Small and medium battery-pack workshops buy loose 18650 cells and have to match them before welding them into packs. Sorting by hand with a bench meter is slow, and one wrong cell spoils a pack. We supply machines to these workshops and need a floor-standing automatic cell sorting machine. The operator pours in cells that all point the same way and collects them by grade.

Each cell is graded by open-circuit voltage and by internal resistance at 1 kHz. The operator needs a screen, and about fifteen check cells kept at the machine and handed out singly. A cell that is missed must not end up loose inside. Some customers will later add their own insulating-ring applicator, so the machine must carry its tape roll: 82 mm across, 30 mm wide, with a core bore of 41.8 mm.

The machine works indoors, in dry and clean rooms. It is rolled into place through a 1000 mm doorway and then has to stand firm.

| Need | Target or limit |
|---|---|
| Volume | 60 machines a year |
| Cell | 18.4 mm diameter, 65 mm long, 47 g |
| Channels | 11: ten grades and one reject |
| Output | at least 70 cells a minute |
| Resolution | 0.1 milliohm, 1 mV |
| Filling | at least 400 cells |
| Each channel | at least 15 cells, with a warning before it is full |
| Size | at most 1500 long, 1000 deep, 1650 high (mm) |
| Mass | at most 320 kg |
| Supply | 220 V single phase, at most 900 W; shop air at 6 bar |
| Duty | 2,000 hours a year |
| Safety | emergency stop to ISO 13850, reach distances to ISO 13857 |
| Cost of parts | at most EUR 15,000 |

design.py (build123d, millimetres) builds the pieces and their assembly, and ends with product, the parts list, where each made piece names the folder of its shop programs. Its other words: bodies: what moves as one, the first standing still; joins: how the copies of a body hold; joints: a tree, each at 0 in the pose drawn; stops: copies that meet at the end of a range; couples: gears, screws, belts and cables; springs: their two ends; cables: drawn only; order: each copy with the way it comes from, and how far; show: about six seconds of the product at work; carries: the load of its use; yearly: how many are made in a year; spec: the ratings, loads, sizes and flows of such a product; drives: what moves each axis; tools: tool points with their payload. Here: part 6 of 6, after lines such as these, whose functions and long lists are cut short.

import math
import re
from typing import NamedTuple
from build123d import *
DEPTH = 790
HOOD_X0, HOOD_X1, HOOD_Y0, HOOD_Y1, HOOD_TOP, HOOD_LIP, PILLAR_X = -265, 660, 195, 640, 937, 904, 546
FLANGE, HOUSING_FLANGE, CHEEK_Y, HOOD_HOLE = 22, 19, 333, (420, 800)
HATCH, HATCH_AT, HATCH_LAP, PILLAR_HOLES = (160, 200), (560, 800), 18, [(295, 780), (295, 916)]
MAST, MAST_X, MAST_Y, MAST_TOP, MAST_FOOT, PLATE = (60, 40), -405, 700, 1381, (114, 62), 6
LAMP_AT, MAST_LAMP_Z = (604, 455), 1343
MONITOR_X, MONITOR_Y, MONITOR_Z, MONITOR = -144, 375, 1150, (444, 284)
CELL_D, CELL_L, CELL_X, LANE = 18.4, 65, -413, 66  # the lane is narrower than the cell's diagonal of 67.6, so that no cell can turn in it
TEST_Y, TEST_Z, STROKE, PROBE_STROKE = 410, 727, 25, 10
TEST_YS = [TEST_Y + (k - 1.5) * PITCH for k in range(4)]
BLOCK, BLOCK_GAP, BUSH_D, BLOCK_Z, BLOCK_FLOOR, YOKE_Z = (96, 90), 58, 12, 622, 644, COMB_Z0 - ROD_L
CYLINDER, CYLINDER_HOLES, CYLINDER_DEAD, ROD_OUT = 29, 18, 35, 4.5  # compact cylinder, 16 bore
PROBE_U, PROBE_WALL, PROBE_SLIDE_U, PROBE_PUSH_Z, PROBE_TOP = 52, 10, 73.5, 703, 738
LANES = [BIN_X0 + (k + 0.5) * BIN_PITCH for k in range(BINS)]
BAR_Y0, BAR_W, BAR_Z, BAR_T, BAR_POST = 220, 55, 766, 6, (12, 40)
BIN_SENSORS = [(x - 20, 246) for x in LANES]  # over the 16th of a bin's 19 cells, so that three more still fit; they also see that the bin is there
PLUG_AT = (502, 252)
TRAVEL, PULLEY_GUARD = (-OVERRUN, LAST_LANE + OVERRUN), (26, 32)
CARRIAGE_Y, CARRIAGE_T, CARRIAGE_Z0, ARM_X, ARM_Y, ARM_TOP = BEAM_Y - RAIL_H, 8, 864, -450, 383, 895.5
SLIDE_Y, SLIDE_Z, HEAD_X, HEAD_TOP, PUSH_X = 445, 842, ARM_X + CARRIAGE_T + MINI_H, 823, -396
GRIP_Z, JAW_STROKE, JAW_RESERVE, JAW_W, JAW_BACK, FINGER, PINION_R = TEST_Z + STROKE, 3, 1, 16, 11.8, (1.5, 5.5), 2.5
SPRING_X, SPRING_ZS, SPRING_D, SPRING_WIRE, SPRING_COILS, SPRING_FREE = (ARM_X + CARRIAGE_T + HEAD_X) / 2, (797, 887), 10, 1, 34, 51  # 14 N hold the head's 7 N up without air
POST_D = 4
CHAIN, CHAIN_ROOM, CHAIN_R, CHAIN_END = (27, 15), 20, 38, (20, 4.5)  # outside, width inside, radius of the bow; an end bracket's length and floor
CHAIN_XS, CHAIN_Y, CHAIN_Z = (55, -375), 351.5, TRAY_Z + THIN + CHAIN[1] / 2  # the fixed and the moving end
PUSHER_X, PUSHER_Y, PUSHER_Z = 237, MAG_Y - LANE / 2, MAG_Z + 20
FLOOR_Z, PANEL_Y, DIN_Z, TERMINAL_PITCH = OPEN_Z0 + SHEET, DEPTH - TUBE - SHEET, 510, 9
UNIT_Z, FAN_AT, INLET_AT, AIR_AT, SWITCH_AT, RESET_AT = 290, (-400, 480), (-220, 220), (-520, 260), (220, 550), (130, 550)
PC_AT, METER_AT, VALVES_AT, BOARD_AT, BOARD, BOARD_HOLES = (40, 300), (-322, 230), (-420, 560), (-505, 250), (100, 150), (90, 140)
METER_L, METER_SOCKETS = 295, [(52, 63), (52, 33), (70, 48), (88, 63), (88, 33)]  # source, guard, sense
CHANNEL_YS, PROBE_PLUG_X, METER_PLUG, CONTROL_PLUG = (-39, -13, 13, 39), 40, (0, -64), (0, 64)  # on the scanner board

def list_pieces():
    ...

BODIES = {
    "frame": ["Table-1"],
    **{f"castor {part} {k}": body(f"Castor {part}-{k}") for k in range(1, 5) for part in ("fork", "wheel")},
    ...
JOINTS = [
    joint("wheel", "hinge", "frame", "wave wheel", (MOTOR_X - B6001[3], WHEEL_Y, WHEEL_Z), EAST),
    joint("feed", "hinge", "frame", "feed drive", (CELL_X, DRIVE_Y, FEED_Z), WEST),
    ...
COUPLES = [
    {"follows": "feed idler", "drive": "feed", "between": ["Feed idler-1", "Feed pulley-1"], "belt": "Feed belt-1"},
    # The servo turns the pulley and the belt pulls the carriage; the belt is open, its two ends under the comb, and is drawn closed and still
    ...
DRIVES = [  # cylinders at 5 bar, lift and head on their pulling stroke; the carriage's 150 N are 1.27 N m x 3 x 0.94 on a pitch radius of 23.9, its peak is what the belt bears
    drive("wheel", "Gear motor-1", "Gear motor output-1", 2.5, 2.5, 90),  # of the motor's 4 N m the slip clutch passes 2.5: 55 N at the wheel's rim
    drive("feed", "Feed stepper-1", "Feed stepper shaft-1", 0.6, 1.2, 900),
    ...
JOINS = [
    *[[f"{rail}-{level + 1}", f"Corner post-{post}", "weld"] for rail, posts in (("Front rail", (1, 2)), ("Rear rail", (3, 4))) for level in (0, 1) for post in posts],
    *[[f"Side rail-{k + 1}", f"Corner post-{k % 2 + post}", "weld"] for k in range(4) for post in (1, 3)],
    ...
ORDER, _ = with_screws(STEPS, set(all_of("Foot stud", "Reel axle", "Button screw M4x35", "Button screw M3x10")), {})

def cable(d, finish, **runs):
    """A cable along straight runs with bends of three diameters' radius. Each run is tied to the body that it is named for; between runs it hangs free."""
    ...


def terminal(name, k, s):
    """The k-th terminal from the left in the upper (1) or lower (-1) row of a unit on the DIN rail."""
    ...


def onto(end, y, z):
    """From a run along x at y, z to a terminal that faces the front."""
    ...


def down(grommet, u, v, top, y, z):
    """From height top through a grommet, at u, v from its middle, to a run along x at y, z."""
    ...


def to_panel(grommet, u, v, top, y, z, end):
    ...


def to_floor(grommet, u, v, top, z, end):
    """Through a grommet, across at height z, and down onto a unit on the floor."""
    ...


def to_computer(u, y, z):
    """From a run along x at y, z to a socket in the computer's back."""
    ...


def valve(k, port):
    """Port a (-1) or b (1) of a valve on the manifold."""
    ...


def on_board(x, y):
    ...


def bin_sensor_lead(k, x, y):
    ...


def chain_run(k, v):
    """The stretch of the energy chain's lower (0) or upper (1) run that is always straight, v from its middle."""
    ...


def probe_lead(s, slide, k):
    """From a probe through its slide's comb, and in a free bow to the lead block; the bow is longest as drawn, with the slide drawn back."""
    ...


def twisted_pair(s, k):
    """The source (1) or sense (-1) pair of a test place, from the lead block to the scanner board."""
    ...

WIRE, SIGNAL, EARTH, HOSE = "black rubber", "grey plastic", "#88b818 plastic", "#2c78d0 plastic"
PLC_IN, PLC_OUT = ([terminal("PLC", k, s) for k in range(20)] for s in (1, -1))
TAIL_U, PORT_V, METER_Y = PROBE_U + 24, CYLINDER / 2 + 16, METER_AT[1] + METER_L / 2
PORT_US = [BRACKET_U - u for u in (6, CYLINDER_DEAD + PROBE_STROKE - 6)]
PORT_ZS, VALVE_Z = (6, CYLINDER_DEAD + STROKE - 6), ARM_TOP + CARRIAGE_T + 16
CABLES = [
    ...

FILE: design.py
    cable(3, WIRE, frame=[(AIR_AT[0] - 29, DEPTH - 34, AIR_AT[1]), (AIR_AT[0] - 29, 640, AIR_AT[1]), (AIR_AT[0] - 29, 640, 612), *onto(PLC_IN[10], 640, 612)]),
    *[bin_sensor_lead(k, x, y) for k, (x, y) in enumerate(BIN_SENSORS)],
    *[cable(d, SIGNAL, frame=[(PLUG_AT[0] + u, PLUG_AT[1] + 10, PILLAR_HOLES[0][1] + w), (PLUG_AT[0] + u, PILLAR_HOLES[0][0] + v, PILLAR_HOLES[0][1] + w), (x, PILLAR_HOLES[0][0] + v, PILLAR_HOLES[0][1] + w),
                              (x, 340, 705), *to_panel("bar", gu, 0, 705, y, z, end)])  # the sensors' multicore, and the lead that feeds the hood's lamp
      for d, u, v, w, x, gu, y, z, end in ((7, 0, 3, 0, 590, 3, 572, 600, PLC_IN[16]), (3.5, 10, -4, 1, 580, -5, 562, 440, PLC_OUT[16]))],
    cable(3, WIRE, frame=[(CELL_X + CYLINDER / 2 - 2, TEST_Y, BLOCK_Z - 30), (-340, TEST_Y, BLOCK_Z - 30), (-340, 534, BLOCK_Z - 30), *onto(PLC_IN[6], 534, BLOCK_Z - 30)]),
    cable(3, WIRE, frame=[(CELL_X + 90, TEST_Y, PROBE_PUSH_Z - 12), (CELL_X + 90, TEST_Y, 680), (CELL_X + 104, 385, 680), *to_panel("probe", 1, 9, 680, 448, 592, PLC_IN[7])]),
    cable(3, WIRE, frame=[(CELL_X - 90, TEST_Y, PROBE_PUSH_Z - 12), (CELL_X - 90, TEST_Y, 680), (CELL_X - 104, 435, 680), *to_panel("box", -1, -9, 680, 513, 592, PLC_IN[8])]),
    cable(3, WIRE, frame=[(PUSHER_X + 30, PUSHER_Y, PUSHER_Z + 12), (PUSHER_X + 30, PUSHER_Y, PUSHER_Z + 26), (PUSHER_X + 30, 678, PUSHER_Z + 26), (PUSHER_X + 30, 678, HOOD_HOLE[1]),
                          (HOOD_HOLE[0] + 8, 678, HOOD_HOLE[1]), (HOOD_HOLE[0] + 8, 618, HOOD_HOLE[1]), (HOOD_HOLE[0] + 48, 618, 724), *to_panel("servo", 1, 10, 724, None, 607, PLC_IN[18])]),
    # Lamps, monitor, keyboard and mouse
    cable(3.5, SIGNAL, frame=[(*LAMP_AT, HOOD_TOP), (*LAMP_AT, 924), (645, LAMP_AT[1], 924), (645, *PILLAR_HOLES[1]), (530, *PILLAR_HOLES[1]), (512, 288, 880), (468, 276, 835), (470, 266, 808),
                              (PLUG_AT[0] + 8, PLUG_AT[1] + 3, 804), (PLUG_AT[0] + 8, PLUG_AT[1] + 3, BAR_Z + BAR_T + 15)]),
    cable(4, SIGNAL, frame=[(MAST_X + MAST[0] / 2, MAST_Y, MAST_LAMP_Z), (MAST_X, MAST_Y, MAST_LAMP_Z), (MAST_X, MAST_Y, 860), *to_panel("housing", -3, 9, 800, 608, 446, PLC_OUT[7])]),
    cable(7, WIRE, frame=[(MONITOR_X - 130, MONITOR_Y + 50, 1090), (MONITOR_X - 130, 480, 1090), (-335, 640, 1075), (-340, 690, 1020), (-310, 684, 945), (-310, 684, 880),
                          *to_panel("housing", 7, -3, 760, 564, 590, terminal("Terminal row", 0, 1))]),
    cable(7, WIRE, frame=[(MONITOR_X - 105, MONITOR_Y + 50, 1090), (MONITOR_X - 105, 490, 1090), (-328, 650, 1075), (-333, 698, 1020), (-303, 696, 945), (-303, 696, 880),
                          *down("housing", 6, 5, 760, 455, 555), *to_computer(-60, 455, 555)]),
    cable(3.5, WIRE, frame=[(-235, 344, HOOD_TOP + 9), (-235, 360, HOOD_TOP + 9), (-290, 340, 945), (-335, 345, 942), (-300, 395, 975), (-250, 480, 985), (-205, 574, HOOD_TOP + 2.5),
                            (-200, 632, HOOD_TOP + 2.5), (-298, 680, 950), (-298, 680, 880), *down("housing", 0, -9, 760, 448, 545), *to_computer(-20, 448, 545)]),
    cable(3, WIRE, frame=[(303, 448, HOOD_TOP + 9), (303, 470, HOOD_TOP + 9), (280, 525, HOOD_TOP + 4), (40, 530, HOOD_TOP + 2), (-10, 575, HOOD_TOP + 2), (-186, 575, HOOD_TOP + 2),
                          (-186, 636, HOOD_TOP + 2), (-294, 690, 950), (-294, 690, 880), *down("housing", -2, 0, 760, 442, 538), *to_computer(10, 442, 538)]),
    # Measuring leads
    *[probe_lead(s, slide, k) for s, slide in ((1, "right_probes"), (-1, "left_probes")) for k in range(4)], *[twisted_pair(s, k) for s in (1, -1) for k in range(4)],
    *[cable(2.4, finish, frame=[(METER_AT[0] + x, METER_AT[1] - METER_L / 2 - 5, FLOOR_Z + z), (METER_AT[0] + x, 62 - 3 * k, FLOOR_Z + z), (on_board(5 - 2.5 * k, 0)[0], 62 - 3 * k, FLOOR_Z + 70),
                                (*on_board(5 - 2.5 * k, METER_PLUG[1])[:2], FLOOR_Z + 70), on_board(5 - 2.5 * k, METER_PLUG[1])])
      for k, ((x, z), finish) in enumerate(zip(METER_SOCKETS, ("red plastic", WIRE, SIGNAL, "red plastic", WIRE)))],
    # Air
    cable(8, HOSE, frame=[(AIR_AT[0] + 20, DEPTH - 23, AIR_AT[1]), (-310, DEPTH - 23, AIR_AT[1]), (-310, VALVES_AT[1], FLOOR_Z + 10), (VALVES_AT[0] + 62, VALVES_AT[1], FLOOR_Z + 10)]),
    *[cable(4, HOSE, frame=[(CELL_X, TEST_Y + PORT_V, BLOCK_Z - z), (CELL_X, 485 - 10 * k, BLOCK_Z - z), (CELL_X, 485 - 10 * k, 300), (*valve(2, 1 - 2 * k)[:2], 240), valve(2, 1 - 2 * k)]) for k, z in enumerate(PORT_ZS)],
    *[cable(4, HOSE, frame=[(CELL_X + u, TEST_Y - PORT_V, PROBE_PUSH_Z), (CELL_X + u, 362 - 9 * k, PROBE_PUSH_Z), *to_floor("probe", -5 - 4 * k, 7 - 7 * k, 672 + 31 * k, 340 - 10 * k, valve(3, 1 - 2 * k))])
      for k, u in enumerate(PORT_US)],
    *[cable(4, HOSE, frame=[(CELL_X - u, TEST_Y + PORT_V, PROBE_PUSH_Z), (CELL_X - u, 458 + 9 * k, PROBE_PUSH_Z), *to_floor("box", 4 - 4 * k, 7 * k - 7, 672 + 31 * k, 340 - 10 * k, valve(1, 1 - 2 * k))])
      for k, u in enumerate(PORT_US)],
    *[cable(4, HOSE, frame=[(PUSHER_X + u, PUSHER_Y + PORT_V, PUSHER_Z), (PUSHER_X + u, 664 - 6 * k, PUSHER_Z), (PUSHER_X + u, 664 - 6 * k, HOOD_HOLE[1] - 5), (HOOD_HOLE[0] - 6 + 6 * k, 664 - 6 * k, HOOD_HOLE[1] - 5),
                            (HOOD_HOLE[0] - 6 + 6 * k, 603 + 5 * k, HOOD_HOLE[1] - 5), (HOOD_HOLE[0] + 30, 603 + 5 * k, 704), *down("servo", -9.5, 4.5 * k + 0.5, 704, 520 + 6 * k, 355 + 5 * k),
                            (valve(4, 0)[0] + 30, 520 + 6 * k, 355 + 5 * k), (*valve(4, 1 - 2 * k)[:2], 300), valve(4, 1 - 2 * k)]) for k, u in enumerate(PORT_ZS)],
    # The carriage: the energy chain, and in it reed cable, valve cable and hose
    *[cable(CHAIN[1], "black plastic", frame=chain_run(0, v), carriage=chain_run(1, v)) for v in (-6, 6)],
    *[cable(d, finish, frame=[*start[::-1], (-292 - 8 * k, 340, 725), (-292 - 8 * k, 340, CHAIN_Z + 7 * k), (-70, 340, CHAIN_Z + 7 * k), (10, CHAIN_Y + v, CHAIN_Z), chain_run(0, v)[1]],
            carriage=[chain_run(1, v)[0], (v - 426.5, CHAIN_Y + v, CHAIN_Z + 2 * CHAIN_R), (v - 426.5, 435.3, CHAIN_Z + 2 * CHAIN_R)])
      for k, (d, finish, v, start) in enumerate(((4, WIRE, -6.5, to_panel("probe", 8, -4, 690, 434, 597, PLC_IN[12])), (5, WIRE, 0, to_panel("probe", 3, -8.5, 690, 428, 440, PLC_OUT[14])),
                                                 (6, HOSE, 6.5, to_floor("probe", -4, -8, 690, 320, valve(0, -1)))))],
    *[cable(4, HOSE, carriage=[(-385, 439.8, VALVE_Z + 4 - 8 * k), (-349 + 6 * k, 439.8, VALVE_Z + 4 - 8 * k), (-349 + 6 * k, TEST_Y, ARM_TOP - z), (PUSH_X + PORT_V, TEST_Y, ARM_TOP - z)]) for k, z in enumerate(PORT_ZS)],
    cable(3, WIRE, carriage=[(PUSH_X, TEST_Y + CYLINDER / 2 - 2, ARM_TOP - 30), (PUSH_X, 445, ARM_TOP - 30), (-368, 486, ARM_TOP - 30), (-368, 486, VALVE_Z - 6), (-385, 480, VALVE_Z - 6)]),
    *[cable(4, HOSE, carriage=[(-385, 449.4 + 9.6 * k, VALVE_Z + 3), (-345, 449.4 + 9.6 * k, VALVE_Z + 3)], head=[(-352, y + 14, GRIP_Z + 60), (-380, y, GRIP_Z + 60), (CELL_X + 16, y, GRIP_Z + 60)])
      for k, y in enumerate(TEST_YS)],  # the grippers' hoses hang in free bows that open as the head dips
]


def jaws(value, *which):
    return {f"grip {k}": value for k in which or range(1, 5)}


def deliver(lane, gripper, **meanwhile):
    """The carriage goes to a lane, dips, and one gripper lets its cell go."""
    return [{"move": {"sort": LANES[lane - 1] - CELL_X, **meanwhile}, "seconds": 0.55}, {"move": {"head": STROKE}, "seconds": 0.15},
            {"move": jaws(JAW_STROKE, gripper), "seconds": 0.1}, {"move": {"head": 0}, "seconds": 0.15}]


# At work, four cells take about 3 s: 80 a minute. The wheel runs until the stack sensor sees a fifth cell, and only then may the belt step four cleats on.
# If no cell passes that sensor for 2 s, the wheel stops, backs half a pocket and runs on: that frees a cell caught at the wheel guard and breaks up the heap. After five tries the machine stops.
# The first cell that rolls off into the catch tray stops the belt at the end of its step, until the operator confirms that the tray is empty.
SHOW = [
    *deliver(2, 1, wheel=90, feed=180, star=60), *deliver(5, 2, wheel=180, feed=360, push=STROKE),
    *deliver(8, 3, lift=STROKE, push=0), *deliver(11, 4, **{"left probe": PROBE_STROKE, "right probe": PROBE_STROKE}, star=120),
    {"move": {"sort": 0}, "seconds": 1}, {"move": {"head": STROKE}, "seconds": 0.25}, {"move": jaws(0), "seconds": 0.15},
    {"move": {"left probe": 0, "right probe": 0}, "seconds": 0.2}, {"move": {"head": 0}, "seconds": 0.25}, {"move": {"lift": 0}, "seconds": 0.25},
]

product = {
    "name": "Cylindrical cell sorter, 11 channels",
    "yearly": 60,
    "pieces": list_pieces(),
    "bodies": BODIES,
    "joins": JOINS,
    "joints": JOINTS,
    "couples": COUPLES,
    "stops": [{"joint": "sort", "at": at, "between": ["Clamp block-1", f"Buffer-{k + 1}"]} for k, at in enumerate(TRAVEL)],
    "springs": [{"copy": "Head spring-1", "from": ["head", (SPRING_X, TEST_Y, SPRING_ZS[0] + POST_D / 2)], "to": ["carriage", (SPRING_X, TEST_Y, SPRING_ZS[1] - POST_D / 2)]}],
    "drives": DRIVES,
    "tools": [{"on": "Head plate-1", "at": (CELL_X, TEST_Y, GRIP_Z), "payload_kg": 0.6}],
    "carries": [{"on": ["Hopper floor-1"], "newtons": 235}],  # 500 cells
    "cables": CABLES,
    "order": ORDER,
    "show": SHOW,
    "spec": {"size": [1320, 880, 1450], "grams": 280000, "volts": 220, "watts": 900},
}
